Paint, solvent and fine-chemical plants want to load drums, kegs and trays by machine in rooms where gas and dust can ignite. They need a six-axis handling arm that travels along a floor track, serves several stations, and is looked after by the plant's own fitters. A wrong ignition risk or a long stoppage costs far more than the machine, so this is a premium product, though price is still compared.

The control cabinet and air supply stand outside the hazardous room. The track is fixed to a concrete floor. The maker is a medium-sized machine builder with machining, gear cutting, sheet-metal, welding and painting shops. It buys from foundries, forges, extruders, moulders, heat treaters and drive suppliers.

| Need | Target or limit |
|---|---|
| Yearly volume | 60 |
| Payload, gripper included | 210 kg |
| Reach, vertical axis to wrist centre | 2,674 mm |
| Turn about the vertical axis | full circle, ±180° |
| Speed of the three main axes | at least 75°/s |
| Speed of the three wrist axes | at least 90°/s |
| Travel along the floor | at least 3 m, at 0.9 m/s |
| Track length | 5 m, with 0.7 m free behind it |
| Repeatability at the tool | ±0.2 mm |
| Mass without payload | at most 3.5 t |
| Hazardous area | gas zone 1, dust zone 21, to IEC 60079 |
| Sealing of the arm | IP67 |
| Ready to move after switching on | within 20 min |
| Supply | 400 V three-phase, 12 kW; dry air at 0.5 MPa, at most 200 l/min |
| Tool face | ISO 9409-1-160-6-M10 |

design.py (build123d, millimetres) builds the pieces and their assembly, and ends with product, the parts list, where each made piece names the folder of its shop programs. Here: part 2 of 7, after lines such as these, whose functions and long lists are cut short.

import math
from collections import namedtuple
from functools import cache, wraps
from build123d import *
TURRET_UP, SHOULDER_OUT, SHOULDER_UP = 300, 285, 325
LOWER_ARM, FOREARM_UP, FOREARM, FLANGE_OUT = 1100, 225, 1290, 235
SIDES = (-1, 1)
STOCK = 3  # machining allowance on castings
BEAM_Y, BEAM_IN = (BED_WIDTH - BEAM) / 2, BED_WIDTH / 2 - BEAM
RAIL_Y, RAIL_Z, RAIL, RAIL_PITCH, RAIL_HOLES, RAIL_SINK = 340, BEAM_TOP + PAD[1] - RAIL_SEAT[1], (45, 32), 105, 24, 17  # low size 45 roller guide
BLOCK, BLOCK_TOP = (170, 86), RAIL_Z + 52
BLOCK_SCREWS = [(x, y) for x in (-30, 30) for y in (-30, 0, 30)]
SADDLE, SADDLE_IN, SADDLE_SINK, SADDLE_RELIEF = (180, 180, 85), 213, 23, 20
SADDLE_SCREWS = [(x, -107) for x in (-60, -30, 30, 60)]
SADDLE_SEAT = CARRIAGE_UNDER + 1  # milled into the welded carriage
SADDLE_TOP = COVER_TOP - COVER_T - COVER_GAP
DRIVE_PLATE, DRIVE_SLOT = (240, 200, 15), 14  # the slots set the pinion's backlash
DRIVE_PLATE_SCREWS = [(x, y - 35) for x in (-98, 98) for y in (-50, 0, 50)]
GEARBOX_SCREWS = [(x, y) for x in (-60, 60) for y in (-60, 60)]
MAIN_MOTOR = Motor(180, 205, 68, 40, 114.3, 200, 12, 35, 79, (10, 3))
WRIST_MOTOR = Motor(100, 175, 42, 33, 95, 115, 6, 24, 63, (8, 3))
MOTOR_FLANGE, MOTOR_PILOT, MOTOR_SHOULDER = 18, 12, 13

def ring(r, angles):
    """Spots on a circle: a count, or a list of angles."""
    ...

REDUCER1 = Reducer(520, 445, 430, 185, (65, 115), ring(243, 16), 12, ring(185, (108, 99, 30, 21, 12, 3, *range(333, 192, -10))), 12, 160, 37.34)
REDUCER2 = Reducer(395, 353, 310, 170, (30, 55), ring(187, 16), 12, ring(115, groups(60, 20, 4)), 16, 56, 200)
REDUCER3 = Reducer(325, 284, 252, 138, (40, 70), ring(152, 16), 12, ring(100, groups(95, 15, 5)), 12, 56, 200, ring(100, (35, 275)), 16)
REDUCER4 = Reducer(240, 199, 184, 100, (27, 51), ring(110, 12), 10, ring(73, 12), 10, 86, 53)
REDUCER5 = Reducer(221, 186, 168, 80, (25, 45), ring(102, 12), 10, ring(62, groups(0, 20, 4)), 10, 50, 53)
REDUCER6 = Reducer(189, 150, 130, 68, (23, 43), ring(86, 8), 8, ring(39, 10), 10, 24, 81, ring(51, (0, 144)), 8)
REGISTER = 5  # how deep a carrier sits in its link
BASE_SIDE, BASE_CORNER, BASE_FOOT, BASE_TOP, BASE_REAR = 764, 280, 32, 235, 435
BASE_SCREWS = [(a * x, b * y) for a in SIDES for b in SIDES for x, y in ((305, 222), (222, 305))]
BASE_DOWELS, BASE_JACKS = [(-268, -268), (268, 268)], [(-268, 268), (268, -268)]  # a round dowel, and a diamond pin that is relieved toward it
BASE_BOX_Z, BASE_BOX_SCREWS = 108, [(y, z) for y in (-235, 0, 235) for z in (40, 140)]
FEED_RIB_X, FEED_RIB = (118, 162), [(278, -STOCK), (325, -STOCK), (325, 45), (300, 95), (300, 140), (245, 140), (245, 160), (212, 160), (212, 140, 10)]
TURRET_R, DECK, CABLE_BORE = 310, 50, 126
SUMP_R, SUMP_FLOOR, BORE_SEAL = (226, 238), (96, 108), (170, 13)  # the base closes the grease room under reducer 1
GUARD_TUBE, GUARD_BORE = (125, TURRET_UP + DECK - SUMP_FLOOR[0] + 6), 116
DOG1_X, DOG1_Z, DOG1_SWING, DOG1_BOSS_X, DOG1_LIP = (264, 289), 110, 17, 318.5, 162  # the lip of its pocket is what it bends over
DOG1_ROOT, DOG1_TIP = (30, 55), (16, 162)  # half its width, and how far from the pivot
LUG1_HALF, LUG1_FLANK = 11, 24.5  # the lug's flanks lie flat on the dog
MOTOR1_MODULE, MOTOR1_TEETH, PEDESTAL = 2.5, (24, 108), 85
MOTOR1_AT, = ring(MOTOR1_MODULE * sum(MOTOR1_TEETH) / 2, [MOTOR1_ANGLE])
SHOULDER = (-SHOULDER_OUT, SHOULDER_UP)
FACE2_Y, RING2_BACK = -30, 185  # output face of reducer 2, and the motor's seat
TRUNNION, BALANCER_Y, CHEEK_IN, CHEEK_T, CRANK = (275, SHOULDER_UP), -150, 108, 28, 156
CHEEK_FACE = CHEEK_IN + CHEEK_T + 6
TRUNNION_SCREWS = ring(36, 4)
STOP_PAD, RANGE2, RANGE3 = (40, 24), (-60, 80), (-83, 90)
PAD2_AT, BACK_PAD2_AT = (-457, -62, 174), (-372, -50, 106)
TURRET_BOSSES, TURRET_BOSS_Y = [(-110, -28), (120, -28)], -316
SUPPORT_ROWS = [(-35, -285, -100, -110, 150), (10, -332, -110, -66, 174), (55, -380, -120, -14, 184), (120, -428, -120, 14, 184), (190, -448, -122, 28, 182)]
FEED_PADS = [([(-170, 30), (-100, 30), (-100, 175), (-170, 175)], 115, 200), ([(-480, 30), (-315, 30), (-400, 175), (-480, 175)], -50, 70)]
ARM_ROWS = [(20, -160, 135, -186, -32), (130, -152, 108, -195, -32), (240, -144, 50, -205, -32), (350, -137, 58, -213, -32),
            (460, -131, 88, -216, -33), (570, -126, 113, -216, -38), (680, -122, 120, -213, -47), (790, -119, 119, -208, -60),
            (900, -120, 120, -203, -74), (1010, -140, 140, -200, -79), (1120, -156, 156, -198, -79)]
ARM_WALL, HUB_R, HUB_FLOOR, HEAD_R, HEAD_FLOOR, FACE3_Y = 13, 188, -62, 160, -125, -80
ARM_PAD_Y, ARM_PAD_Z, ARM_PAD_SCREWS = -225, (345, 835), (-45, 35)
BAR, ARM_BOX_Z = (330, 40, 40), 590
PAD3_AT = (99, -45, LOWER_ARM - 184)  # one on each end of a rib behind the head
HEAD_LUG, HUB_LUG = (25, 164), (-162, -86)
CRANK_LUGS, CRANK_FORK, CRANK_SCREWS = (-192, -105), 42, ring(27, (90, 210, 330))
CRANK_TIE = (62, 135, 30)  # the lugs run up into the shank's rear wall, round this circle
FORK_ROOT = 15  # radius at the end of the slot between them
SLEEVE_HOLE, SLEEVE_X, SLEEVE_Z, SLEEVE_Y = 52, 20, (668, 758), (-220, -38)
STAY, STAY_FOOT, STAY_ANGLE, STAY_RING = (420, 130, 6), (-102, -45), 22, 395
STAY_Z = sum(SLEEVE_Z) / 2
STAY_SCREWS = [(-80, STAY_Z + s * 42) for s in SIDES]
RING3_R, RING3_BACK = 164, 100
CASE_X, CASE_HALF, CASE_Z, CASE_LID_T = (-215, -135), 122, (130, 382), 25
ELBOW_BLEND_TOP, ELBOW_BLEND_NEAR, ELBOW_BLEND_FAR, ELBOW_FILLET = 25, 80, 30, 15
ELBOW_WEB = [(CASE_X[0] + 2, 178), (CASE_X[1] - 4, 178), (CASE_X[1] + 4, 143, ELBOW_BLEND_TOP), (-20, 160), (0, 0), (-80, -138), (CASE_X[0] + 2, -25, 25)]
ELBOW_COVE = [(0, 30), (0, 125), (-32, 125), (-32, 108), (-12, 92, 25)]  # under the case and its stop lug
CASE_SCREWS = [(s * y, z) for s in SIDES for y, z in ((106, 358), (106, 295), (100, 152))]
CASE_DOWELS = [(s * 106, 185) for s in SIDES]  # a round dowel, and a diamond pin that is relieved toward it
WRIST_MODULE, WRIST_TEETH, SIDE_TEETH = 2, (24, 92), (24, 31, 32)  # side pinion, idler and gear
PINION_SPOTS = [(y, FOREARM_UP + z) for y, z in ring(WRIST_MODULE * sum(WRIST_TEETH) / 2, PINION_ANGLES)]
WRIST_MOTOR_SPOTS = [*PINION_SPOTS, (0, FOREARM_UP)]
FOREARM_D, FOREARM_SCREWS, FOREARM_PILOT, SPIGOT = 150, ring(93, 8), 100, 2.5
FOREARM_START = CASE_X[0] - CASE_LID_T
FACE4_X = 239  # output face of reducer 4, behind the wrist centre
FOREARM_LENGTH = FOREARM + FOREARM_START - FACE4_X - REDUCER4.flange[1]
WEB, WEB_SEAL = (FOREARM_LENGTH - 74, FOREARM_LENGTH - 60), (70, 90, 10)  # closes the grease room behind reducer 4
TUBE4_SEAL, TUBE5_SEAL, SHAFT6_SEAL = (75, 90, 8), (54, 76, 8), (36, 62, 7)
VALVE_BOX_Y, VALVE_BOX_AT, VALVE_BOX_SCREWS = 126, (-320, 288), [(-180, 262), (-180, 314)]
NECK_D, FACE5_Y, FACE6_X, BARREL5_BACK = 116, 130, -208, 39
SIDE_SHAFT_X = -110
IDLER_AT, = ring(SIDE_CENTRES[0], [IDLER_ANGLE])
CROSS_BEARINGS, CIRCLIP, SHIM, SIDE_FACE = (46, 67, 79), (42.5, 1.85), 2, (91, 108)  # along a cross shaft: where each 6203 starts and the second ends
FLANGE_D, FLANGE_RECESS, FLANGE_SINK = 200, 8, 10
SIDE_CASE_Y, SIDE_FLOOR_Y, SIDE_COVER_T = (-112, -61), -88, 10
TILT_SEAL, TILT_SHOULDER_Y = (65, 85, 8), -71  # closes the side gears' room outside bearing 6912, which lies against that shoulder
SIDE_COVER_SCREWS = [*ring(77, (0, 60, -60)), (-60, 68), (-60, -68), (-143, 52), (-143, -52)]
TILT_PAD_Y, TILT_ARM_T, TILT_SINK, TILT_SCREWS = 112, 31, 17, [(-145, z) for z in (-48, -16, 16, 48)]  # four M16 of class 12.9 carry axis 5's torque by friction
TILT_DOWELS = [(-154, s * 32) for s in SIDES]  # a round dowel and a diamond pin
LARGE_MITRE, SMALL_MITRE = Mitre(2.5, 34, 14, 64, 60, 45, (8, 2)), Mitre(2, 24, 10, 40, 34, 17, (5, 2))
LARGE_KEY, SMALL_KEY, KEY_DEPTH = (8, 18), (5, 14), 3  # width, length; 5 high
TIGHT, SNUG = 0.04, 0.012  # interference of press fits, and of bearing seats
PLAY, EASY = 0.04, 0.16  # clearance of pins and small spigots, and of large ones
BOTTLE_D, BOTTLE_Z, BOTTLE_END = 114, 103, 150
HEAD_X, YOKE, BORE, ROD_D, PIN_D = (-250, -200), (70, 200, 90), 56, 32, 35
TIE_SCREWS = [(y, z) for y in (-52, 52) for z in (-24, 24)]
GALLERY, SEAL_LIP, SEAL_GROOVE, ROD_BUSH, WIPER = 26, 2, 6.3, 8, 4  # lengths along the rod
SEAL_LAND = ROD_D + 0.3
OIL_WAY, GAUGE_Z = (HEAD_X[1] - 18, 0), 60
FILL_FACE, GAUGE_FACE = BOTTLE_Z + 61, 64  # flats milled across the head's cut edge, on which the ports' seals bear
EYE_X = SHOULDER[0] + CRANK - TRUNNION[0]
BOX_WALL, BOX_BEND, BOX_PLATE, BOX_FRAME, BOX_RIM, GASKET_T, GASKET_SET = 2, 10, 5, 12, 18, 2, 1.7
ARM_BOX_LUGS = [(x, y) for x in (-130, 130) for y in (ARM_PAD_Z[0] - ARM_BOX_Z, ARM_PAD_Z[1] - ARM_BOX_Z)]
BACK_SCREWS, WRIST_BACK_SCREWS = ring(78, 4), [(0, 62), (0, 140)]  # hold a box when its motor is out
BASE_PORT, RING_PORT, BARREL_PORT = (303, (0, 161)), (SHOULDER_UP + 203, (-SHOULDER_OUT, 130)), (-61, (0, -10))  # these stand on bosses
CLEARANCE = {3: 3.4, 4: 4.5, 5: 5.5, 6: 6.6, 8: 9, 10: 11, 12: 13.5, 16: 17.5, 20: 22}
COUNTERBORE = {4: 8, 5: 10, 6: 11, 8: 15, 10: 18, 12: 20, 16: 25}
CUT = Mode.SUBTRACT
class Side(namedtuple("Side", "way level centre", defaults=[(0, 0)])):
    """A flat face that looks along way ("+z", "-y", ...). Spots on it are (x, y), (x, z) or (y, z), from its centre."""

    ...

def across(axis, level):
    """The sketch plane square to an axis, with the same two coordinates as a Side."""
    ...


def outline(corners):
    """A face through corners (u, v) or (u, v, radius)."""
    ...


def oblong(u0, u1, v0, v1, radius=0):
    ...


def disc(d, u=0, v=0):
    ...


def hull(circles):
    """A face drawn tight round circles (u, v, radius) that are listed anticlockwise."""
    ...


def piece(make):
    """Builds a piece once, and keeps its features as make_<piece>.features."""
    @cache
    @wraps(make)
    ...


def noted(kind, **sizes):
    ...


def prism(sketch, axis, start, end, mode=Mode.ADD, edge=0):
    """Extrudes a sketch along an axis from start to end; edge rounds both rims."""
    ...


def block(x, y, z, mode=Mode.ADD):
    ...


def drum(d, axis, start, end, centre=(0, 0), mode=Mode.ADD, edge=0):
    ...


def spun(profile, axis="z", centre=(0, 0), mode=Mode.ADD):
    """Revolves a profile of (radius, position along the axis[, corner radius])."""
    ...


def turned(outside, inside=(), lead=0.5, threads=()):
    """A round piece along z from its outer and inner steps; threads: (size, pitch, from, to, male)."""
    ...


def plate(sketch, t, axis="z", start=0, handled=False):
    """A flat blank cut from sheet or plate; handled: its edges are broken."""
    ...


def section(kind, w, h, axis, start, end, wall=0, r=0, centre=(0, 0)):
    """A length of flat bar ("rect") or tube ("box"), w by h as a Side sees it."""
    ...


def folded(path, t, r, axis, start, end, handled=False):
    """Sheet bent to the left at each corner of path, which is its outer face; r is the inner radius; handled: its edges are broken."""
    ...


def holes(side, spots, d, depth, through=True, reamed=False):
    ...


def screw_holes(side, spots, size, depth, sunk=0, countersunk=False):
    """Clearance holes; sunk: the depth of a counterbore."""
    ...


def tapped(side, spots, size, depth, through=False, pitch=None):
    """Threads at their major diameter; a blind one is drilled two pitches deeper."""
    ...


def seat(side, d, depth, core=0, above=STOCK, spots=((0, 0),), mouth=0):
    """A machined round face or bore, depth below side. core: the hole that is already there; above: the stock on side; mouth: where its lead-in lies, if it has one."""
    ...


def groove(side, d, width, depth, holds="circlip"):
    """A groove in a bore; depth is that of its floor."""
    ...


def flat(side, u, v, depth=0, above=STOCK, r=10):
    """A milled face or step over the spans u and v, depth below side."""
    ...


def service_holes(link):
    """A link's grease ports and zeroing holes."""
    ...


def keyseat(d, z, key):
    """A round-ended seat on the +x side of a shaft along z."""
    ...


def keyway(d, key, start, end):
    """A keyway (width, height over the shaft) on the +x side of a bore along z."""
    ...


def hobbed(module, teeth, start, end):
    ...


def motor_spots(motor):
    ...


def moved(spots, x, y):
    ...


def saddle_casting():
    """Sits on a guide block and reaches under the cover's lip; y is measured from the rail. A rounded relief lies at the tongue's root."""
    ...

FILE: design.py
@piece
def make_saddle():
    ends, lip, end = (-SADDLE[0] / 2 - 12, SADDLE[0] / 2 + 12), BEAM_IN - RAIL_Y, SADDLE_IN - RAIL_Y + SADDLE[1] + 12
    with BuildPart() as p:
        add(saddle_casting())
        flat(Side("+z", SADDLE_SEAT), ends, (SADDLE_IN - RAIL_Y - 12, lip + 5))
        flat(Side("+z", SADDLE_SEAT, (0, SADDLE_SCREWS[0][1])), ends, (-SADDLE_RELIEF / 2, SADDLE_RELIEF / 2), 0.5, 0.5, 8)
        flat(Side("+z", SADDLE_TOP), ends, (lip - 5, end))
        flat(Side("-z", BLOCK_TOP), ends, (-BLOCK[1] / 2, end))
        screw_holes(Side("+z", SADDLE_TOP), BLOCK_SCREWS, 10, SADDLE_TOP - BLOCK_TOP, countersunk=True)
        screw_holes(Side("-z", SADDLE_SEAT - SADDLE[2]), SADDLE_SCREWS, 16, SADDLE[2], SADDLE_SINK)
    return p.part


@piece
def make_drive_plate():
    w, h, t = DRIVE_PLATE
    with BuildPart() as p:
        plate(oblong(-w / 2, w / 2, -h / 2 - 20, h / 2 - 20, 8) - disc(104), t)
        seat(Side("+z", t), 110, t, 104, 0)
        for spot in DRIVE_PLATE_SCREWS:
            flat(Side("+z", t, spot), (-CLEARANCE[10] / 2, CLEARANCE[10] / 2), (-DRIVE_SLOT / 2, DRIVE_SLOT / 2), t + 0.5, 0.5, 4)
        screw_holes(Side("-z", 0), GEARBOX_SCREWS, 10, t, countersunk=True)
    return p.part


# ================================================================ base and turret
def flowing(rows, corner, wall=0):
    """A smooth body along z through rows (z, x0, x1, y0, y1); with wall, the room inside it."""
    return Solid.make_loft([(Pos(0, 0, z) * oblong(x0 + wall, x1 - wall, y0 + wall, y1 - wall, corner - wall)).outer_wire() for z, x0, x1, y0, y1 in rows])


def dog_pocket():
    """Its two slanted walls back the dog at the ends of its swing; above their lips the dog has room to bend."""
    half, swing = DOG1_ROOT[0], math.radians(DOG1_SWING)
    wall = [(half / math.cos(swing) + (z - DOG1_Z) * math.tan(swing), z) for z in (DOG1_Z, DOG1_LIP)]
    side = [wall[0], (*wall[1], 6), (112, BASE_TOP), (112, BASE_TOP + 10)]
    return outline(side + [(-y, *rest) for y, *rest in side[::-1]]) + disc(2 * half + 6, 0, DOG1_Z)


@piece
def make_stop_dog():
    """Its pivot is at the origin, and its finger points to +y. In a crash the screw gives way and the hub bears on the pocket."""
    (half, root), (tip, reach) = DOG1_ROOT, DOG1_TIP
    with BuildPart() as p:
        plate(outline([(half, 0), (half, root, 100), (tip, reach, 5), (-tip, reach, 5), (-half, root, 100), (-half, 0)]) + disc(2 * half), DOG1_X[1] - DOG1_X[0])
        tapped(Side("+z", DOG1_X[1] - DOG1_X[0]), [(0, 0)], 10, DOG1_X[1] - DOG1_X[0], True)
    return p.part


@cache
def base_casting():
    seat_z, throat, back = TURRET_UP - REDUCER1.flange[1] + STOCK, REDUCER1.pilot / 2 - STOCK, BASE_REAR + STOCK
    with BuildPart() as p:
        with BuildSketch(Plane.XY.offset(-STOCK)):
            RectangleRounded(BASE_SIDE, BASE_SIDE, BASE_CORNER)
        extrude(amount=BASE_FOOT + 2 * STOCK)
        fillet(p.edges().group_by(Axis.Z)[-1], 5)
        spun([(0, 0), (354, 0), (354, BASE_FOOT + 2), (337, BASE_FOOT + 8, 14), (297, 150, 90), (297, 205, 30), (305, 216, 10), (305, BASE_TOP, 4), (0, BASE_TOP)])
        prism(outline([(200, -198), (330, -198, 10), (330, -268, 12), (back, -268), (back, 268), (330, 268, 12), (330, 198, 10), (200, 198)]), "z", -STOCK, 162)
        prism(oblong(300, back, -280, 280), "z", -STOCK, 18)
        for s in SIDES:  # fork pockets, open on top, and the windows of the cable housing
            prism(outline([(-172, s * 220), (-165, s * 345, 20), (-75, s * 395, 20), (75, s * 395, 20), (165, s * 345, 20), (172, s * 220)]), "z", -STOCK, 145)
            prism(outline([(-156, s * 305, 6), (-153, s * 338, 10), (-72, s * 383, 10), (72, s * 383, 10), (153, s * 338, 10), (156, s * 305, 6)]), "z", 105, 150, CUT)
            prism(oblong(-48, 48, -10, 88, 5), "y", *sorted((s * 300, s * 400)), CUT)
            for t in SIDES:
                prism(outline([(t * 60, s * 348, 5), (t * 60, s * 383, 5), (t * 72, s * 383), (t * 135, s * 348, 3)]), "z", 20, 110, CUT)
                prism(outline([(t * 62, s * 240), (t * 62, s * 335, 8), (t * 150, s * 333, 12), (t * 156, s * 240)]), "z", 18, 91, CUT)
            prism(oblong(346, 412, 34, 135, 5), "y", *sorted((s * 240, s * 275)), CUT)
        prism(oblong(-127, 127, -15, 10, 8), "x", -400, -280, CUT)  # drain under the front
        spun([(0, -5), (330, -5), (325, 30, 20), (284, 146, 12), (throat, 157, 4), (throat, seat_z), (267, seat_z, 3), (267, BASE_TOP - 36), (288, BASE_TOP - 16), (288, BASE_TOP + 5), (0, BASE_TOP + 5)], mode=CUT)
        prism(outline([(200, -184), (343, -184, 8), (343, -255, 8), (416, -255, 8), (416, 255, 8), (343, 255, 8), (343, 184, 8), (200, 184)]), "z", -5, 144, CUT)
        for y0, y1, z0, z1 in ((-140, -28, 20, 86), (22, 118, 8, 92)):  # ways for the glands of the base box
            prism(oblong(y0, y1, z0, z1, 15), "x", 400, back + 5, CUT)
        (r0, r1), (z0, z1), hole = SUMP_R, SUMP_FLOOR, BORE_SEAL[0] / 2 - STOCK
        spun([(hole - 7, z0 - 12), (hole + 16, z0 - 12), (hole + 28, z0), (r1, z0, 18), (r1, 160), (r0, 160), (r0, z1, 6), (hole, z1), (hole, z0 - 4), (hole - 7, z0 - 4)])
        for s in SIDES:
            for t in SIDES:
                prism(outline([(s * y, *rest) for y, *rest in FEED_RIB]), "x", *sorted(t * x for x in FEED_RIB_X))
        drum(26, "y", r0 + 4, *BASE_PORT)
        prism(outline([(-96, 150), (96, 150), (130, BASE_TOP, 5), (-130, BASE_TOP, 5)]), "x", DOG1_X[0] + 6, DOG1_X[1] + 18)  # the stop dog's boss and pocket, and the way to its screw
        prism(hull([(0, DOG1_Z, 46), (70, 150, 8), (-70, 150, 8)]), "x", DOG1_X[0] - 16, DOG1_X[1] + 18)
        drum(34, "x", 300, DOG1_BOSS_X + STOCK, (0, DOG1_Z))
        prism(dog_pocket(), "x", DOG1_X[0] - 3, DOG1_X[1] + 2, CUT)
        drum(32, "x", 400, back + 5, (0, DOG1_Z), CUT)
    return p.part


@piece
def make_base():
    flange, rim = Side("+z", BASE_FOOT), Side("+z", TURRET_UP - REDUCER1.flange[1])
    with BuildPart() as p:
        add(base_casting())
        flat(Side("-z", 0), (-395, BASE_REAR + 15), (-405, 405))
        flat(Side("+x", BASE_REAR), (-292, 292), (-15, 175))
        seat(rim, REDUCER1.outside + 6, 0, REDUCER1.pilot - 2 * STOCK)
        seat(rim, REDUCER1.pilot + EASY, 34, REDUCER1.pilot - 2 * STOCK, 0)
        seat(Side("+z", SUMP_FLOOR[1]), BORE_SEAL[0], BORE_SEAL[1] + 0.5, BORE_SEAL[0] - 2 * STOCK, 0.5)
        seat(Side("+x", DOG1_BOSS_X, (0, DOG1_Z)), 24, 0)
        seat(flange, 38, 0, spots=BASE_SCREWS)
        tapped(rim, REDUCER1.case_spots, 12, 18)
        screw_holes(flange, BASE_SCREWS, 20, BASE_FOOT)
        holes(Side("+z", BASE_FOOT + STOCK), BASE_DOWELS, 16, BASE_FOOT + STOCK, reamed=True)
        tapped(Side("+z", BASE_FOOT + STOCK), BASE_JACKS, 16, BASE_FOOT + STOCK, True)
        tapped(Side("+x", BASE_REAR), BASE_BOX_SCREWS, 8, 13)
        holes(Side("+x", DOG1_BOSS_X), [(0, DOG1_Z)], 12, DOG1_BOSS_X - DOG1_X[1] - 2, reamed=True)
        tapped(Side("+z", 162), [(295, s * 156) for s in SIDES], 12, 18, True)
        service_holes("base")
    return p.part


def cheeks():
    """The outer face of each cheek that carries the balancer."""
    return [Side(way, BALANCER_Y + s * CHEEK_FACE, TRUNNION) for way, s in (("-y", -1), ("+y", 1))]


@cache
def turret_casting():
    ring_y, back, deck = FACE2_Y + REDUCER2.flange[1] - STOCK, RING2_BACK + STOCK, DECK + STOCK
    (tx, tz), (mx, my) = TRUNNION, MOTOR1_AT
    with BuildPart() as p:
        spun([(0, -55), (TURRET_R, -55, 4), (TURRET_R, -8, 18), (262, 14, 90), (214, deck, 30), (0, deck)])
        prism(outline([(-150, -200), (-150, -304, 15), (170, -304, 60), (298, -290, 15), (298, 20)]), "z", -50, -7)
        for x, z in TURRET_BOSSES:  # lifting points
            prism(oblong(x - 44, x + 44, z - 25, z + 25, 8), "y", TURRET_BOSS_Y, -250)
        add(flowing(SUPPORT_ROWS, 45))
        spun([(0, ring_y), (208, ring_y), (208, 60, 60), (191, back, 6), (0, back)], "y", SHOULDER)
        prism(outline([(-490, 238, 6), (-484, 212, 6), (-412, 92, 10), (-395, 150), (-450, 242)]), "y", ring_y, 110)  # the stop's lug, and its horn
        prism(outline([(PAD2_AT[0] - 24, PAD2_AT[2], 4), (PAD2_AT[0] - 24, PAD2_AT[2] - 20, 6), (-420, 100, 10), (-404, 128, 10), (PAD2_AT[0] + 21, PAD2_AT[2], 4)]), "y", PAD2_AT[1] - 24, 50)
        x, y, z = BACK_PAD2_AT
        prism(outline([(-425, 104), (-398, z - 22, 8), (x, z - 22, 3), (x, z + 22, 3), (-404, z + 22)]), "y", y - 24, 50)
        drum(26, "z", SHOULDER_UP + 185, *RING_PORT)
        drum(146, "z", 0, PEDESTAL + STOCK, MOTOR1_AT)
        for u, v in motor_spots(MAIN_MOTOR):  # pedestal of motor 1
            prism(hull([(mx + u / 2, my + v / 2, 20), (mx + u, my + v, 16)]), "z", 0, PEDESTAL + STOCK)
        for s, toe in zip(SIDES, (-5, 135)):
            y0, y1 = sorted((BALANCER_Y + s * CHEEK_IN, BALANCER_Y + s * (CHEEK_IN + CHEEK_T)))
            prism(outline([(toe, -30), (288, -30), (288, 190, 150), (tx + 72, tz - 25, 70), (tx + 52, tz + 88, 45), (tx - 62, tz + 88, 45)]), "y", y0, y1, edge=5)
            drum(108, "y", *sorted((BALANCER_Y + s * (CHEEK_IN + 9), BALANCER_Y + s * (CHEEK_FACE + STOCK))), TRUNNION)
            drum(44, "y", y0 - 12, y1 + 12, TRUNNION, CUT)
        spun([(0, -60), (300, -60), (298, -22, 8), (244, -REGISTER, 30), (142, -REGISTER), (142, 28, 4), (0, 28)], mode=CUT)
        root = LUG1_HALF + 47 * math.tan(math.radians(LUG1_FLANK))
        prism(outline([(-LUG1_HALF, -55, 2), (LUG1_HALF, -55, 2), (root, -8), (-root, -8)]), "x", -303, 2 - DOG1_X[0])  # meets the stop dog
        drum(CABLE_BORE - 2 * STOCK, "z", 0, 100, mode=CUT)
        drum(CABLE_BORE + 24, "z", deck, 100, mode=CUT)
        spun([(0, -10), (42, -10), (42, 50), (54, 58), (54, 100), (0, 100)], centre=MOTOR1_AT, mode=CUT)
        throat = REDUCER2.pilot / 2 - STOCK
        spun([(0, 0), (throat, 0), (throat, 54), (171, 58), (171, 157, 12), (54, 157), (54, 200), (0, 200)], "y", SHOULDER, CUT)
        drum(REDUCER2.outside + 29, "y", FACE2_Y - 10, ring_y, SHOULDER, CUT)
        drum(64, "y", -120, 80, (-282, 66), CUT)
        hollow = (flowing(SUPPORT_ROWS[1:], 45, 17) & Solid.make_box(400, 300, 134, Plane((-480, -100, 36)))) - Side("+y", -100, SHOULDER).at() * Solid.make_cylinder(203, 400)
        add(hollow - [Solid.extrude(across("y", y0) * outline(corners), (0, y1 - y0, 0)) for corners, y0, y1 in FEED_PADS], mode=CUT)
        prism(outline([(-315, 45, 16), (-225, 45, 16), (-215, 105, 16), (-360, 105, 16)]), "y", 100, 200, CUT)  # window into the hollow support
    return p.part


@piece
def make_turret():
    mouth, back, pedestal = Side("-y", FACE2_Y + REDUCER2.flange[1], SHOULDER), Side("+y", RING2_BACK, SHOULDER), Side("+z", PEDESTAL, MOTOR1_AT)
    with BuildPart() as p:
        add(turret_casting())
        seat(Side("-z", -REGISTER), REDUCER1.carrier + EASY, REGISTER, 280, 0.5)
        seat(Side("-z", 28), CABLE_BORE, DECK + STOCK - 28, CABLE_BORE - 2 * STOCK, 0.5)
        seat(pedestal, 236, 0, 108)
        seat(pedestal, MAIN_MOTOR.pilot + EASY, 10, 108, 0)
        seat(mouth, 420, 0, REDUCER2.pilot - 2 * STOCK)
        seat(mouth, REDUCER2.pilot + EASY, 27, REDUCER2.pilot - 2 * STOCK, 0)
        seat(back, 390, 0, 108)
        seat(back, MAIN_MOTOR.pilot + EASY, 10, 108, 0)
        for cheek in cheeks():
            seat(cheek, 112, 0, 44)
            seat(cheek, 50, CHEEK_FACE - CHEEK_IN, 44, 0)
            tapped(cheek, TRUNNION_SCREWS, 8, 14)
        seat(Side("+z", DECK), COUNTERBORE[12], 0, spots=REDUCER1.out_spots)
        screw_holes(Side("+z", DECK), REDUCER1.out_spots, 12, DECK)
        tapped(mouth, REDUCER2.case_spots, 12, 23)
        for face in (pedestal, back):
            tapped(face, motor_spots(MAIN_MOTOR), 12, 20)
            tapped(face, BACK_SCREWS, 5, 10)
        tapped(Side("-y", TURRET_BOSS_Y), TURRET_BOSSES, 20, 26)
        tapped(Side("-y", BALANCER_Y - CHEEK_IN - CHEEK_T), [(175, 200), (200, 200)], 10, 15)
        tapped(Side("+z", PAD2_AT[2]), [PAD2_AT[:2]], 10, 15)
        tapped(Side("+x", BACK_PAD2_AT[0]), [BACK_PAD2_AT[1:]], 10, 15)
        service_holes("turret")
    return p.part


@piece
def make_guard_tube():
    """Keeps the harness off the centre gear."""
    d, length = GUARD_TUBE
    with BuildPart() as p:
        turned([(d, 0, length - 25), (CABLE_BORE + 2 * TIGHT, length - 25, length)], [(GUARD_BORE, 0, length)], 1)
    return p.part


PINION1_LENGTH = PEDESTAL + BOX_PLATE - MOTOR_SHOULDER - 2


@piece
def make_axis_1_pinion():
    """An end screw draws it against the shoulder of the motor's keyed shaft"""
    with BuildPart() as p:
        turned([(MOTOR1_MODULE * (MOTOR1_TEETH[0] + 2), 0, 24), (52, 24, PINION1_LENGTH)], [(44, 0, 8.5), (MAIN_MOTOR.shaft - SNUG, 8.5, PINION1_LENGTH)])
        hobbed(MOTOR1_MODULE, MOTOR1_TEETH[0], 0, 24)
        keyway(MAIN_MOTOR.shaft, MAIN_MOTOR.key, 0, PINION1_LENGTH)
    return p.part


# ================================================================ lower arm
@cache
def lower_arm_casting():
    head, floor = (0, LOWER_ARM), HUB_FLOOR - STOCK
    with BuildPart() as p:
        add(flowing(ARM_ROWS, 26))
        drum(2 * HUB_R, "y", floor, FACE2_Y + REGISTER, edge=5)
        drum(326, "y", -184, -45, edge=14)
        drum(2 * HEAD_R, "y", -201, FACE3_Y + REGISTER, head, edge=6)
        prism(outline([(-230, LOWER_ARM - 75), (-203, LOWER_ARM - 75), (-197, LOWER_ARM + 10, 250), (-152, LOWER_ARM + 170), (-230, LOWER_ARM + 170)]), "x", -200, 200, CUT)
        prism(outline([(-230, -52), (-178, -52, 20), (-120, -138, 60), (floor - 3, -160), (floor - 3, -200), (-230, -200)]), "x", -200, 200, CUT)
        prism(hull([(50, 8, 68), (CRANK, 0, 52), CRANK_TIE]), "y", CRANK_LUGS[0] - STOCK, CRANK_LUGS[1], edge=6)
        drum(108, "y", -203, -100, edge=3)
        prism(Pos(HEAD_LUG[0], LOWER_ARM) * oblong(-13, 13, HEAD_R - 15, HEAD_LUG[1] + 6, 4), "y", -112, -85)
        drum(24, "y", floor, FACE2_Y, HUB_LUG)
        x = BACK_PAD2_AT[0] + STOP_PAD[1] - SHOULDER[0]  # the back stop's lug, drawn where it meets its pad
        prism(Rot(0, 0, -RANGE2[0]) * outline([(x, -160), (x, -242, 6), (x + 28, -242, 10), (x + 73, -175)]), "y", floor, FACE2_Y)
        prism(oblong(-PAD3_AT[0], PAD3_AT[0], PAD3_AT[2] - 24, PAD3_AT[2] + 16, 4), "y", -86, PAD3_AT[1] + 22)
        for z in ARM_PAD_Z:
            prism(oblong(ARM_PAD_SCREWS[0] - 16, ARM_PAD_SCREWS[1] + 12, z - 22, z + 22, 8), "y", ARM_PAD_Y - STOCK, -196)
        for z in SLEEVE_Z:  # bosses for the hoses' sleeves, and the pad of their stay
            drum(SLEEVE_HOLE + 20, "y", SLEEVE_Y[0], -204, (SLEEVE_X, z))
        prism(oblong(STAY_FOOT[0], SLEEVE_X + 38, SLEEVE_Z[0] - 38, SLEEVE_Z[1] + 38, 12), "y", -68, SLEEVE_Y[1] + STOCK)
        add(flowing(ARM_ROWS[1:], 26, ARM_WALL) & Solid.make_box(400, 400, 790, Plane((-200, -300, 185))), mode=CUT)
        for a in (60, 180, 300):  # pockets down to the three groups of screws
            corners = [(*spot, 14) for spot in ring(72, (a - 36, a + 36))[::-1] + ring(150, (a - 39, a - 14, a + 14, a + 39))]
            prism(outline(corners), "y", -230, floor, CUT)
        prism(oblong(-26, 60, -200, -122, 6), "y", -230, -80, CUT)  # the lowest pocket drains
        prism(outline([(-20, 70, 6), (-36, 152, 20), (-20, 200), (-128, 200), (-134, 124, 12), (-50, 54, 6)]), "y", -172, floor - 2, CUT)
        for a, deep in ((0, -92), (240, -108)):  # cored from the reducer's side
            prism(outline([(*spot, 9) for spot in ring(68, (a + 14, a - 14)) + ring(140, (a - 14, a + 14))]), "y", deep, -20, CUT)
        drum(156, "y", -108, -70, head, CUT, 8)
        drum(88, "y", -210, floor, mode=CUT)
        prism(oblong(BALANCER_Y - CRANK_FORK / 2, BALANCER_Y + CRANK_FORK / 2, -170, 100, FORK_ROOT), "x", 108, 230, CUT)  # fork in which the balancer's rod finds its own place
        drum(PIN_D - 2 * STOCK, "y", -200, -100, (CRANK, 0), CUT)
        prism(oblong(-130, -92, -12, 62, 18), "x", -200, -120, CUT)
        prism(Pos(*head) * hull([(0, 0, 136), (-55, -105, 30), (55, -105, 30)]), "y", -240, HEAD_FLOOR - STOCK, CUT, 8)
        for z in SLEEVE_Z:
            drum(SLEEVE_HOLE, "y", -240, -10, (SLEEVE_X, z), CUT)
    return p.part

@piece
def make_lower_arm():
    lug = Side("-y", CRANK_LUGS[0], (CRANK, 0))
    with BuildPart() as p:
        add(lower_arm_casting())
        seat(Side("+y", FACE2_Y + REGISTER), REDUCER2.carrier + EASY, REGISTER, above=STOCK + 1)
        seat(Side("+y", FACE3_Y + REGISTER, (0, LOWER_ARM)), REDUCER3.carrier + EASY, REGISTER, above=0.5)
        holes(Side("+y", FACE3_Y, (0, LOWER_ARM)), REDUCER3.dowels, REDUCER3.dowel, 1.5 * REDUCER3.dowel, False, True)
        seat(lug, 76, 0, PIN_D - 2 * STOCK)
        seat(lug, PIN_D, CRANK_LUGS[1] - CRANK_LUGS[0], PIN_D - 2 * STOCK, 0)
        for z in ARM_PAD_Z:
            flat(Side("-y", ARM_PAD_Y, (0, z)), (ARM_PAD_SCREWS[0] - 26, ARM_PAD_SCREWS[1] + 22), (-32, 32))
        screw_holes(Side("-y", HUB_FLOOR - STOCK), REDUCER2.out_spots, 16, FACE2_Y - HUB_FLOOR + STOCK, STOCK)
        flat(Side("+y", SLEEVE_Y[1]), (STAY_FOOT[0] - 10, SLEEVE_X + 48), (SLEEVE_Z[0] - 48, SLEEVE_Z[1] + 48))
        tapped(Side("+y", SLEEVE_Y[1]), STAY_SCREWS, 8, 12)
        screw_holes(Side("-y", HEAD_FLOOR - STOCK, (0, LOWER_ARM)), REDUCER3.out_spots, 12, FACE3_Y - HEAD_FLOOR + STOCK, STOCK)
        tapped(lug, CRANK_SCREWS, 6, 12)
        tapped(Side("-y", ARM_PAD_Y), [(x, z) for x in ARM_PAD_SCREWS for z in ARM_PAD_Z], 10, 14)
        holes(Side("-y", -112, (0, LOWER_ARM)), [HEAD_LUG], 5, 12, False)
        for way, s in (("-x", -1), ("+x", 1)):
            tapped(Side(way, s * PAD3_AT[0]), [PAD3_AT[1:]], 10, 15)
        service_holes("lower arm")
    return p.part


@piece
def make_box_bar():
    with BuildPart() as p:
        section("rect", BAR[1], BAR[2], "x", -BAR[0] / 2, BAR[0] / 2)
        screw_holes(Side("-y", -BAR[1] / 2), [(x, 0) for x in ARM_PAD_SCREWS], 10, BAR[1], 11)
        tapped(Side("-y", -BAR[1] / 2), [(x, 0) for x, _ in ARM_BOX_LUGS[::2]], 8, 18)
    return p.part


@piece
def make_hose_stay():
    (length, width, t), (x0, x1), y = STAY, STAY_FOOT, SLEEVE_Y[1]
    end, = moved(ring(length, [90 - STAY_ANGLE]), x1, y)
    with BuildPart() as p:
        folded([(x0, y), (x1, y), end], t, 8, "z", STAY_Z - width / 2, STAY_Z + width / 2, handled=True)
        screw_holes(Side("+y", y + t), STAY_SCREWS, 8, t)
    return p.part


# ================================================================ elbow and forearm
def gear_case_outline():
    return outline([(-CASE_HALF, CASE_Z[1], 12), (-CASE_HALF, CASE_Z[0] + 6, 18), (0, CASE_Z[0] - 20, 200), (CASE_HALF, CASE_Z[0] + 6, 18), (CASE_HALF, CASE_Z[1], 12)])


def elbow_blend(near, far):
    """Widens the web from its two faces to the gear case's side walls, clear of reducer 3's flange"""
    front, rear, face, wide = CASE_X[0], CASE_X[1] - 1, FACE3_Y + REDUCER3.flange[1], far + 100
    plan = [(front, -CASE_HALF), (rear - 10, -CASE_HALF), (rear + 10, near - 10, ELBOW_BLEND_NEAR), (0, near + 10), (0, far - 10), (rear + 2, far + 2, ELBOW_BLEND_FAR), (rear - 10, wide), (front, wide)]
    with BuildPart() as p:
        prism(gear_case_outline(), "x", front + 5, 0)
        prism(outline(ELBOW_COVE), "x", front + 5, 0)
        prism(outline(ELBOW_WEB), "y", -wide, wide, Mode.INTERSECT)
        prism(outline(plan), "z", 0, CASE_Z[1], Mode.INTERSECT)
        spun([(0, face), (RING3_R + 13, face, ELBOW_FILLET), (RING3_R + 36, FACE3_Y), (0, FACE3_Y)], "y", mode=CUT)
    return p.part


@cache
def elbow_casting():
    ring_y, back, throat = FACE3_Y + REDUCER3.flange[1] - STOCK, RING3_BACK + STOCK, REDUCER3.pilot / 2 - STOCK
    with BuildPart() as p:
        spun([(0, ring_y), (RING3_R, ring_y), (RING3_R, back, 5), (0, back)], "y")
        prism(gear_case_outline(), "x", CASE_X[0] - STOCK, CASE_X[1] - 1)
        prism(gear_case_outline() & oblong(-130, 130, RING3_R + 10, 400), "x", CASE_X[1] - 1, CASE_X[1] + STOCK)
        prism(outline(ELBOW_WEB), "y", ring_y + 5, back - 7, edge=6)
        add(elbow_blend(ring_y + 5, back - 7))
        prism(hull([(-168, 152, 24), (-150, 170, 12)]), "y", -CASE_HALF - 14, -100)  # lifting point
        x, y, z = PAD3_AT[0] + STOP_PAD[1], PAD3_AT[1] - 21, PAD3_AT[2] - LOWER_ARM  # the two stop lugs, drawn where they meet their pads
        prism(Rot(0, 0, RANGE3[0]) * outline([(-x, z + 20, 4), (-x - 30, z + 24), (-x - 30, z - 15), (-x, z - 15, 4)]), "y", y, ring_y + 10)
        prism(Rot(0, 0, RANGE3[1]) * outline([(x, z + 34, 4), (x, z - 21, 4), (x + 23, z - 21, 10), (x + 35, z + 34, 5)]), "y", y, ring_y + 37)
        prism(Rot(0, 0, RANGE3[1]) * outline([(40, -140), (x, z - 10), (x + 33, z + 34), (135, -60)]), "y", ring_y + 5, ring_y + 37)
        prism(oblong(CASE_X[0] + 14, CASE_X[1] - 14, 244, 332, 8), "y", 100, VALVE_BOX_Y + STOCK)
        spun([(0, -30), (throat, -30), (throat, 12), (143, 16), (143, 71, 10), (54, 71), (54, 120), (0, 120)], "y", mode=CUT)
        prism(outline([(-198, 102, ELBOW_FILLET), (-198, -18, 8), (-160, -50, 5), (-168, 22, 150), (-128, 102, ELBOW_FILLET)]), "y", ring_y + 22, back, CUT)
        prism(hull([(0, FOREARM_UP, 99), *[(y, z, 31) for y, z in PINION_SPOTS[::-1]]]), "x", CASE_X[0] - 10, CASE_X[1] - 18, CUT)
        for spot in WRIST_MOTOR_SPOTS:
            drum(WRIST_MOTOR.pilot - 2 * STOCK, "x", CASE_X[1] - 19, CASE_X[1] + 10, spot, CUT)
    return p.part


@piece
def make_elbow():
    mouth, back = Side("-y", FACE3_Y + REDUCER3.flange[1]), Side("+y", RING3_BACK)
    front, rear, pad = Side("-x", CASE_X[0]), Side("+x", CASE_X[1]), Side("+y", VALVE_BOX_Y)
    with BuildPart() as p:
        add(elbow_casting())
        seat(mouth, 2 * RING3_R + 4, 0, REDUCER3.pilot - 2 * STOCK)
        seat(mouth, REDUCER3.pilot + EASY, 27, REDUCER3.pilot - 2 * STOCK, 0)
        seat(back, 2 * RING3_R + 4, 0, 108)
        seat(back, MAIN_MOTOR.pilot + EASY, 10, 108, 0)
        flat(pad, (CASE_X[0] + 4, CASE_X[1] - 4), (234, 342))
        flat(front, (-CASE_HALF - 10, CASE_HALF + 10), (CASE_Z[0] - 30, CASE_Z[1] + 10))
        flat(rear, (-CASE_HALF - 10, CASE_HALF + 10), (RING3_R + 9.5, CASE_Z[1] + 10))
        seat(rear, WRIST_MOTOR.pilot + PLAY, 19, WRIST_MOTOR.pilot - 2 * STOCK, 0, WRIST_MOTOR_SPOTS)
        tapped(mouth, REDUCER3.case_spots, 12, 23)
        tapped(back, motor_spots(MAIN_MOTOR), 12, 20)
        tapped(front, CASE_SCREWS, 10, 20)
        holes(front, CASE_DOWELS, 10, 13, False, True)
        tapped(rear, [(y + u, z + v) for y, z in WRIST_MOTOR_SPOTS for u, v in motor_spots(WRIST_MOTOR)], 6, 13.5)
        tapped(pad, VALVE_BOX_SCREWS, 8, 13)
        tapped(Side("-y", -CASE_HALF - 14), [(-168, 152)], 20, 20)
        tapped(back, BACK_SCREWS, 5, 10)
        tapped(rear, moved(WRIST_BACK_SCREWS, 0, FOREARM_UP), 5, 10)
        tapped(Side("-y", PAD3_AT[1] - 21), [(175, 139)], 8, 14)
        service_holes("elbow")
    return p.part


@piece
def make_gear_case_lid():
    front, rear = Side("-x", FOREARM_START, (0, FOREARM_UP)), Side("+x", CASE_X[0], (0, FOREARM_UP))
    with BuildPart() as p:
        plate(gear_case_outline() - disc(94, 0, FOREARM_UP), CASE_LID_T, "x", FOREARM_START)
        seat(rear, 110 - SNUG, 22, 94, 0)  # bearing 6014
        seat(rear, FOREARM_PILOT, CASE_LID_T, 94, 0, mouth=None)
        screw_holes(Side("-x", FOREARM_START), CASE_SCREWS, 10, CASE_LID_T, 11)
        holes(Side("+x", CASE_X[0]), CASE_DOWELS, 10, 13, False, True)
        tapped(front, FOREARM_SCREWS, 12, 18)
    return p.part


@cache
def forearm_casting():
    r, end, collar = FOREARM_D / 2, FOREARM_LENGTH, REDUCER4.outside / 2
    hole, inner = WEB_SEAL[1] / 2 - STOCK, TUBE4_SEAL[1] / 2 - STOCK
    with BuildPart() as p:
        spun([(inner, -STOCK - 3), (108, -STOCK - 3), (108, 25, 3), (r, 25, 6), (r, end - 125, 40), (collar, end - 62, 16), (collar, end + STOCK),
              (REDUCER4.pilot / 2 - STOCK, end + STOCK), (REDUCER4.pilot / 2 - STOCK, end - 28), (104, end - 31), (103, WEB[1], 6), (hole, WEB[1]), (hole, WEB[0]), (94, WEB[0], 4),
              (r - 10, end - 118, 40), (r - 10, 40, 20), (inner, 18)])
        prism(oblong(-14, 14, 170, 230, 8), "y", r - 8, r + 6)  # pad for a tool hose clamp
    return p.part


@piece
def make_forearm():
    """Along z, from the gear case to reducer 4."""
    mouth, foot = Side("+z", FOREARM_LENGTH), Side("-z", 0)
    with BuildPart() as p:
        add(forearm_casting())
        spun([(0, -10), (115, -10), (115, 0), ((FOREARM_PILOT - PLAY) / 2, 0), ((FOREARM_PILOT - PLAY) / 2, 0.5 - SPIGOT), ((FOREARM_PILOT - PLAY) / 2 - 0.5, -SPIGOT), (0, -SPIGOT)], mode=CUT)
        seat(mouth, REDUCER4.outside + 6, 0, REDUCER4.pilot - 2 * STOCK)
        seat(mouth, REDUCER4.pilot + EASY, 30, REDUCER4.pilot - 2 * STOCK, 0)
        seat(Side("+z", WEB[1]), WEB_SEAL[1], WEB_SEAL[2] + 1, WEB_SEAL[1] - 2 * STOCK, 0.5)
        seat(Side("-z", -SPIGOT), TUBE4_SEAL[1], SPIGOT + TUBE4_SEAL[2] + 1, TUBE4_SEAL[1] - 2 * STOCK, 0.5)
        screw_holes(foot, FOREARM_SCREWS, 12, 25)
        tapped(mouth, REDUCER4.case_spots, 10, 19)
        tapped(Side("+y", FOREARM_D / 2 + 6), [(0, 185), (0, 215)], 8, 9)
        service_holes("forearm")
    return p.part


@piece
def make_wrist_pinion():
    with BuildPart() as p:
        turned([(WRIST_MODULE * (WRIST_TEETH[0] + 2), 0, 24), (40, 24, 53)], [(WRIST_MOTOR.shaft - SNUG, 0, 53)])
        hobbed(WRIST_MODULE, WRIST_TEETH[0], 0, 24)
        keyway(WRIST_MOTOR.shaft, WRIST_MOTOR.key, 0, 53)
    return p.part


@piece
def make_wrist_pinion_spacer():
    """Lies between the pinion and the shoulder of the motor's shaft; its keyway lets it pass the key."""
    with BuildPart() as p:
        turned([(36, 0, 12)], [(WRIST_MOTOR.shaft + 2 * PLAY, 0, 12)])
        keyway(WRIST_MOTOR.shaft, WRIST_MOTOR.key, 0, 12)
    return p.part


@piece
def make_axis_4_gear():
    """The seats of bearing 16010 and of the seal both lie outside the keyway's reach."""
    with BuildPart() as p:
        turned([(100, 179, 186), (WRIST_MODULE * (WRIST_TEETH[1] + 2), 186, 206), (90, 206, 215), (81, 215, 217)], [(80 - SNUG, 179, 189), (TUBE5_SEAL[1], 189, 198), (70, 198, 217)])
        hobbed(WRIST_MODULE, WRIST_TEETH[1], 186, 206)
        keyway(70, (LARGE_KEY[0], 2), 198, 217)
    return p.part


@piece
def make_axis_5_gear():
    with BuildPart() as p:
        turned([(76, 148, 157), (WRIST_MODULE * (WRIST_TEETH[1] + 2), 157, 177), (58, 177, 179)], [(SHAFT6_SEAL[1], 148, 156), (50, 156, 179)])
        hobbed(WRIST_MODULE, WRIST_TEETH[1], 157, 177)
        keyway(50, (LARGE_KEY[0], 2), 156, 179)
    return p.part


TUBE4_D, TUBE4_TRACK, TUBE4_END = 76.1, 252, FOREARM - FACE4_X - REDUCER4.length + 40  # the drawn tube, and where the turned track of its rear seal ends
JOINT5, NOSE5 = FOREARM - 150, FOREARM - LARGE_MITRE.back
SEAL4_Z, MIDDLE6_Z = WEB[1] - WEB_SEAL[2] - 1 - FOREARM_START, JOINT5 - 49.5
KEYS4, KEYS5, KEYS6 = (207.8, TUBE4_END - 18), (168.5, NOSE5 + 11), (281, FOREARM - SMALL_MITRE.back + 10)


@piece
def make_axis_4_tube():
    with BuildPart() as p:
        turned([(70 + SNUG, 198.5, 237), (TUBE4_SEAL[0] - PLAY, 237, TUBE4_TRACK), (TUBE4_D, TUBE4_TRACK, SEAL4_Z - 4), (WEB_SEAL[0] - PLAY, SEAL4_Z - 4, TUBE4_END - 1)],
               [(59, 198.5, TUBE4_END - 1)])
        for z in KEYS4:
            keyseat(70, z, LARGE_KEY)
    return p.part


@piece
def make_axis_5_tube():
    with BuildPart() as p:
        turned([(50 + SNUG, 157, 189), (TUBE5_SEAL[0] - PLAY, 189, 200), (55, 200, JOINT5)], [(39, 157, MIDDLE6_Z), (42, MIDDLE6_Z, JOINT5)])
        keyseat(50, KEYS5[0], LARGE_KEY)
    return p.part


@piece
def make_axis_5_nose():
    with BuildPart() as p:
        turned([(42 + 2 * TIGHT, JOINT5 - 40, JOINT5), (55, JOINT5, NOSE5 - 16), (50 + SNUG, NOSE5 - 16, NOSE5), (LARGE_MITRE.bore + SNUG, NOSE5, NOSE5 + 22)],
               [(29, JOINT5 - 40, NOSE5 + 15), (32, NOSE5 + 15, NOSE5 + 22)])
        keyseat(LARGE_MITRE.bore, KEYS5[1], LARGE_KEY)
    return p.part


@piece
def make_axis_6_shaft():
    """With its middle bearing it whirls at 5,000 rpm or more; it runs at 3,600. Both bearings have C3 clearance and only a push fit outside."""
    end = FOREARM - SMALL_MITRE.back + 20
    with BuildPart() as p:
        turned([(17 + SNUG, 271, 296), (28, 296, MIDDLE6_Z), (25 + SNUG, MIDDLE6_Z, MIDDLE6_Z + 9), (24, MIDDLE6_Z + 9, NOSE5 + 15), (20 + SNUG, NOSE5 + 15, NOSE5 + 22),
                (SMALL_MITRE.bore + SNUG, NOSE5 + 22, end)])
        for z in KEYS6:
            keyseat(17, z, SMALL_KEY)
    return p.part


@piece
def make_axis_6_coupling():
    """Goes on its shaft at the bench, and passes through tube 5 with it. It slides on the motor's keyed shaft, so that the forearm comes off; a plug closes its bore."""
    with BuildPart() as p:
        turned([(SHAFT6_SEAL[0], 147, 296)], [(WRIST_MOTOR.shaft + PLAY, 147, 195), (17, 195, 296)])
        keyway(WRIST_MOTOR.shaft, WRIST_MOTOR.key, 147, 193)
        keyway(17, (SMALL_KEY[0], 2), 271, 296)
    return p.part


@piece
def make_bearing_cartridge():
    """Carries the front bearing of the axis 5 tube; its flange also centres the wrist on reducer 4."""
    face = FOREARM - FACE4_X
    with BuildPart() as p:
        turned([(110 - EASY, face - 5, face + 6), (96 - PLAY, face + 6, face + 30), (92, face + 30, NOSE5)], [(74, face - 5, NOSE5 - 16), (80 - SNUG, NOSE5 - 16, NOSE5)])
    return p.part


# ================================================================ wrist
def pocket_depth(r):
    """A wrist reducer's pocket is machined all over, wall and floor."""
    return r.length - r.flange[1] + 1.5


@cache
def wrist_body_casting():
    r, mouth, throat = NECK_D / 2, FACE5_Y - REDUCER5.flange[1] + STOCK, REDUCER5.pilot / 2 - STOCK
    with BuildPart() as p:
        spun([(0, 0), (r - 1, 0), (r, FACE4_X - 34, 20), (r + 4, FACE4_X - 25), (92, FACE4_X - 25, 3), (92, FACE4_X + STOCK), (0, FACE4_X + STOCK)], "x")
        spun([(0, -88), (35.5, -88), (35.5, -59), (r - 3, -59, 10), (r, 18, 20), (72, BARREL5_BACK, 8), (117, BARREL5_BACK, 22), (117, mouth), (0, mouth)], "y")
        drum(22, "z", BARREL_PORT[0], -52, BARREL_PORT[1])
        spun([(0, 0), (49, 0), (49, FACE4_X - 36), (45, FACE4_X - 31), (45, FACE4_X + 10), (0, FACE4_X + 10)], "x", mode=CUT)
        spun([(0, -95), (14, -95), (14, -42), (26, -42), (29, -45), (48, -45, 8), (48.5, 51), (throat, 51, 2), (throat, mouth + 5), (0, mouth + 5)], "y", mode=CUT)
        prism(oblong(0, 100, -27, 27) & disc(2 * throat - 1), "y", 35, 55, CUT)
    return p.part


def cross_shaft_seat(x, mouth):
    """Two 6203 bearings between a shoulder and a DIN 472 circlip."""
    side = Side("-y", mouth, (x, 0))
    seat(side, 40, -mouth - CROSS_BEARINGS[0], 28, 0)
    seat(side, 34, -mouth - 41, 28, 0, mouth=None)
    groove(side, *CIRCLIP, -mouth - CROSS_BEARINGS[2])


@piece
def make_wrist_body():
    mouth, foot = Side("+y", FACE5_Y - REDUCER5.flange[1]), Side("+x", FACE4_X)
    with BuildPart() as p:
        add(wrist_body_casting())
        seat(foot, 190, 0, 90)
        seat(foot, 110, 6, 90, 0)
        seat(foot, 96, 37, 90, 0, mouth=6)
        seat(mouth, 240, 0, REDUCER5.pilot - 2 * STOCK)
        seat(mouth, REDUCER5.pilot + EASY, pocket_depth(REDUCER5), 97, 0)
        seat(Side("-y", -85), 74, 0, 28)
        for d, start, end in ((TILT_SEAL[0] - PLAY, -85, SIDE_CASE_Y[1]), (60 + SNUG, -85, TILT_SHOULDER_Y)):  # journals of the seal and of bearing 6912
            spun([(d / 2, -90), (d / 2, end), (52.5, end), (52.5, -90)], "y", mode=CUT)
            noted("boss", side=Side("-y", start), d=d, depth=end - start)
        cross_shaft_seat(0, -85)
        screw_holes(foot, REDUCER4.out_spots, 10, 25)
        tapped(mouth, REDUCER5.case_spots, 10, 18)
        service_holes("wrist body")
    return p.part


def side_case_outline():
    return hull([(0, 0, 85), (-143, 42, 22), (-143, -42, 22)])


@cache
def tilt_housing_casting():
    mouth, throat = FACE6_X + REDUCER6.flange[1] - STOCK, REDUCER6.pilot / 2 - STOCK
    with BuildPart() as p:
        prism(side_case_outline(), "y", SIDE_CASE_Y[0] - STOCK, SIDE_CASE_Y[1])
        spun([(0, mouth), (96, mouth), (96, -129, 8), (42, -129, 6), (34.5, SIDE_SHAFT_X), (0, SIDE_SHAFT_X)], "x")
        spun([(0, -70), (35, -70), (35, 35, 28), (0, 35)], "y", (SIDE_SHAFT_X, 0))
        prism(oblong(mouth + 4, -130, -62, 62, 5), "y", 60, TILT_PAD_Y + STOCK)
        spun([(0, mouth - 5), (throat, mouth - 5), (throat, -141, 2), (28, -141), (28, SIDE_SHAFT_X + 8), (0, SIDE_SHAFT_X + 8)], "x", mode=CUT)
        spun([(0, -95), (14, -95), (14, -43), (28.5, -43, 3), (28.5, 28.5, 22), (0, 28.5)], "y", (SIDE_SHAFT_X, 0), CUT)
        prism(hull([(0, 0, 71), (SIDE_SHAFT_X, 0, 49)]), "y", -125, SIDE_FLOOR_Y, CUT)
        drum(79, "y", -100, -50, mode=CUT)
        block((-144, -126), (-43.5, -15), (-18, 18), CUT)
    return p.part


@piece
def make_tilt_housing():
    mouth, lid, pad = Side("-x", FACE6_X + REDUCER6.flange[1]), Side("-y", SIDE_CASE_Y[0]), Side("+y", TILT_PAD_Y)
    with BuildPart() as p:
        add(tilt_housing_casting())
        flat(lid, (-180, 95), (-95, 95))
        seat(Side("-y", SIDE_FLOOR_Y), 85 - SNUG, SIDE_CASE_Y[1] - SIDE_FLOOR_Y, 79, 0.5)  # bearing 6912
        cross_shaft_seat(SIDE_SHAFT_X, SIDE_FLOOR_Y)
        seat(Side("-y", SIDE_FLOOR_Y + 1, IDLER_AT), 18, 0, above=1.5)
        holes(Side("-y", SIDE_FLOOR_Y + 1), [IDLER_AT], 12, 19, False, True)
        seat(mouth, 198, 0, REDUCER6.pilot - 2 * STOCK)
        seat(mouth, REDUCER6.pilot + EASY, pocket_depth(REDUCER6), 56, 0)
        flat(pad, (-178, -120), (-72, 72))
        tapped(lid, SIDE_COVER_SCREWS, 5, 10)
        tapped(mouth, REDUCER6.case_spots, 8, 13)
        tapped(pad, TILT_SCREWS, 16, 26)
        holes(pad, TILT_DOWELS, 8, 12, False, True)
        service_holes("tilt housing")
    return p.part


@piece
def make_side_cover():
    with BuildPart() as p:
        plate(side_case_outline(), SIDE_COVER_T, "y", SIDE_CASE_Y[0] - SIDE_COVER_T, handled=True)
        screw_holes(Side("-y", SIDE_CASE_Y[0] - SIDE_COVER_T), SIDE_COVER_SCREWS, 5, SIDE_COVER_T, 5.5)
        service_holes("side cover")
    return p.part


@cache
def tilt_arm_casting():
    inner = FACE5_Y - REGISTER
    with BuildPart() as p:
        prism(hull([(0, 0, 94), (-144, 46, 20), (-144, -46, 20)]), "y", inner, inner + TILT_ARM_T, edge=6)
        prism(oblong(-163, -126, -63, 63, 8), "y", TILT_PAD_Y - STOCK, inner + 10)
    return p.part


@piece
def make_tilt_arm():
    outer = Side("+y", FACE5_Y - REGISTER + TILT_ARM_T)
    with BuildPart() as p:
        add(tilt_arm_casting())
        flat(Side("-y", TILT_PAD_Y), (-173, -116), (-73, 73))
        seat(Side("-y", FACE5_Y - REGISTER), REDUCER5.carrier + EASY, REGISTER, above=0.5)
        holes(Side("-y", TILT_PAD_Y), TILT_DOWELS, 8, 12, False, True)
        screw_holes(outer, REDUCER5.out_spots, 10, TILT_ARM_T - REGISTER, 11)
        screw_holes(outer, TILT_SCREWS, 16, outer.level - TILT_PAD_Y, TILT_SINK)
        service_holes("tilt arm")
    return p.part


CROSS_KEYS = (SMALL_MITRE.back - 10, 97)


@piece
def make_cross_shaft():
    """z runs from the mitre pair's apex toward the side cover."""
    with BuildPart() as p:
        turned([(17 + SNUG, 20, SMALL_MITRE.back + SHIM), (22, SMALL_MITRE.back + SHIM, CROSS_BEARINGS[0]), (17 + SNUG, CROSS_BEARINGS[0], SIDE_FACE[1] - 0.5)])
        tapped(Side("+z", SIDE_FACE[1] - 0.5), [(0, 0)], 5, 11)
        for z in CROSS_KEYS:
            keyseat(17, z, SMALL_KEY)
    return p.part


def side_gear(teeth):
    start, (front, end) = CROSS_BEARINGS[2], SIDE_FACE
    with BuildPart() as p:
        turned([(24, start, start + 1), (28, start + 1, front), (WRIST_MODULE * (teeth + 2), front, end)], [(17, start, end)])  # the hub's nose bears on the inner ring only
        hobbed(WRIST_MODULE, teeth, front, end)
        keyway(17, (SMALL_KEY[0], 2), start, end)
    return p.part


@piece
def make_side_gear():
    return side_gear(SIDE_TEETH[2])


@piece
def make_side_pinion():
    return side_gear(SIDE_TEETH[0])


@piece
def make_side_idler():
    """Runs on two 6001 bearings."""
    front, end = SIDE_FACE
    with BuildPart() as p:
        turned([(WRIST_MODULE * (SIDE_TEETH[1] + 2), front - 1, end)], [(25, front - 1, end - 16), (28 - SNUG, end - 16, end)])
        hobbed(WRIST_MODULE, SIDE_TEETH[1], front - 1, end)
    return p.part


@piece
def make_idler_pin():
    with BuildPart() as p:
        turned([(12 + 0.011, 69, SIDE_FACE[1]), (16, SIDE_FACE[1], SIDE_FACE[1] + 3)])  # m5, in the housing and in two bearings 6001
    return p.part


@piece
def make_tool_flange():
    """ISO 9409-1-160-6-M10: 200 h8 rim, 100 H7 recess and a 10 H7 dowel hole. z runs forward from reducer 6."""
    top = FLANGE_OUT + FACE6_X
    floor = top - FLANGE_RECESS
    with BuildPart() as p:
        turned([(150, -REGISTER, 7), (FLANGE_D, 7, top)], [(REDUCER6.carrier + EASY, -REGISTER, 0), (16, 0, floor), (100, floor, top)], 1, [(16, 1.5, 0, floor, False)])
        screw_holes(Side("+z", floor), REDUCER6.out_spots, 10, floor, FLANGE_SINK)
        holes(Side("-z", 0), REDUCER6.dowels, REDUCER6.dowel, 1.5 * REDUCER6.dowel, False, True)
        tapped(Side("+z", top), ring(80, 6), 10, 14)
        holes(Side("+z", top), [(80, 0)], 10, 12, False, True)
        service_holes("tool flange")
    return p.part


# ================================================================ balancer: round pieces lie along z, which points to the rear
GAUGE_SPOTS = [(OIL_WAY[0], s * GAUGE_Z) for s in SIDES]
OIL_FACES = [Side("-z", -FILL_FACE), Side("+z", BOTTLE_Z + 64)]  # the upper port takes a taper plug, which seals in its thread


def figure_of_eight():
    return outline([(66, -BOTTLE_Z - 64, 60), (66, BOTTLE_Z + 64, 60), (-66, BOTTLE_Z + 64, 60), (-66, -BOTTLE_Z - 64, 60)])


@piece
def make_balancer_head():
    front, rear, gland = Side("-x", HEAD_X[0]), Side("+x", HEAD_X[1]), HEAD_X[1] - HEAD_X[0] - GALLERY - SEAL_LIP
    with BuildPart() as p:
        plate(figure_of_eight(), HEAD_X[1] - HEAD_X[0], "x", HEAD_X[0])
        seat(rear, 34, GALLERY + SEAL_LIP + 1, above=0, mouth=None)
        seat(rear, 46, GALLERY, 34, 0, mouth=None)  # oil gallery
        seat(rear, 66, 7.3, 46, 0, mouth=None)
        seat(rear, 75, 5, 66, 0)
        seat(front, SEAL_LAND, gland, above=0, mouth=None)
        seat(front, 40, WIPER + ROD_BUSH, SEAL_LAND, 0, mouth=None)  # wiper and bush
        groove(front, 40, SEAL_GROOVE, gland, "seal")
        tapped(rear, [(0, s * BOTTLE_Z) for s in SIDES], 22, 17, pitch=1.5)
        screw_holes(front, TIE_SCREWS, 12, HEAD_X[1] - HEAD_X[0], 13)
        edge = (HEAD_X[0] - 12, HEAD_X[1] + 12)
        flat(Side("-z", -FILL_FACE), edge, (-36, 36), above=4)
        for _, z in GAUGE_SPOTS:
            flat(Side("+y", GAUGE_FACE), edge, (z - 15, z + 15))
        for end in OIL_FACES:  # drillings from each accumulator to the gallery
            holes(end, [OIL_WAY], 15, abs(end.level) - 20)
            tapped(end, [OIL_WAY], 20, 18, pitch=1.5)
        holes(Side("+y", GAUGE_FACE), GAUGE_SPOTS, 8, GAUGE_FACE - 4)  # to the gauge and the bursting disc
        tapped(Side("+y", GAUGE_FACE), GAUGE_SPOTS, 14, 15, pitch=1.5)
    return p.part


@piece
def make_balancer_barrel():
    with BuildPart() as p:
        turned([(75 - PLAY, HEAD_X[1] - 5, HEAD_X[1] + 6), (80, HEAD_X[1] + 6, -YOKE[0] / 2), (70 - PLAY, -YOKE[0] / 2, BOTTLE_END + 8)], [(BORE, HEAD_X[1] - 5, BOTTLE_END + 8)])
    return p.part


@piece
def make_balancer_yoke():
    front = Side("-x", -YOKE[0] / 2)
    with BuildPart() as p:
        section("rect", YOKE[1], YOKE[2], "x", -YOKE[0] / 2, YOKE[0] / 2)
        seat(front, 70, YOKE[0], above=0)
        tapped(front, TIE_SCREWS, 12, 24)
        for way, s in (("-y", -1), ("+y", 1)):
            seat(Side(way, s * YOKE[1] / 2), 46, 32, above=0)
    return p.part


@piece
def make_balancer_plate():
    front = Side("-x", BOTTLE_END)
    with BuildPart() as p:
        plate(figure_of_eight(), 25, "x", BOTTLE_END, handled=True)
        seat(front, 70, 8, above=0)
        holes(front, [(0, 0)], 6, 25)  # breather
        holes(Side("+x", BOTTLE_END + 25), [(0, s * BOTTLE_Z) for s in SIDES], 30, 25)  # for the accumulators' necks
        tapped(Side("-y", -66), [(BOTTLE_END + 12.5, s * 76) for s in SIDES], 10, 15)
    return p.part


PISTON_Z, ROD_END = 20, EYE_X + 46


@piece
def make_balancer_rod():
    """Piston and eye are screwed up to its shoulders, locked and sealed with anaerobic compound."""
    with BuildPart() as p:
        turned([(24, ROD_END, ROD_END + 34), (ROD_D, ROD_END + 34, PISTON_Z), (24, PISTON_Z, PISTON_Z + 34)], lead=1.5,
               threads=[(24, 3, ROD_END, ROD_END + 28, True), (24, 3, PISTON_Z + 34, PISTON_Z + 6, True)])
    return p.part
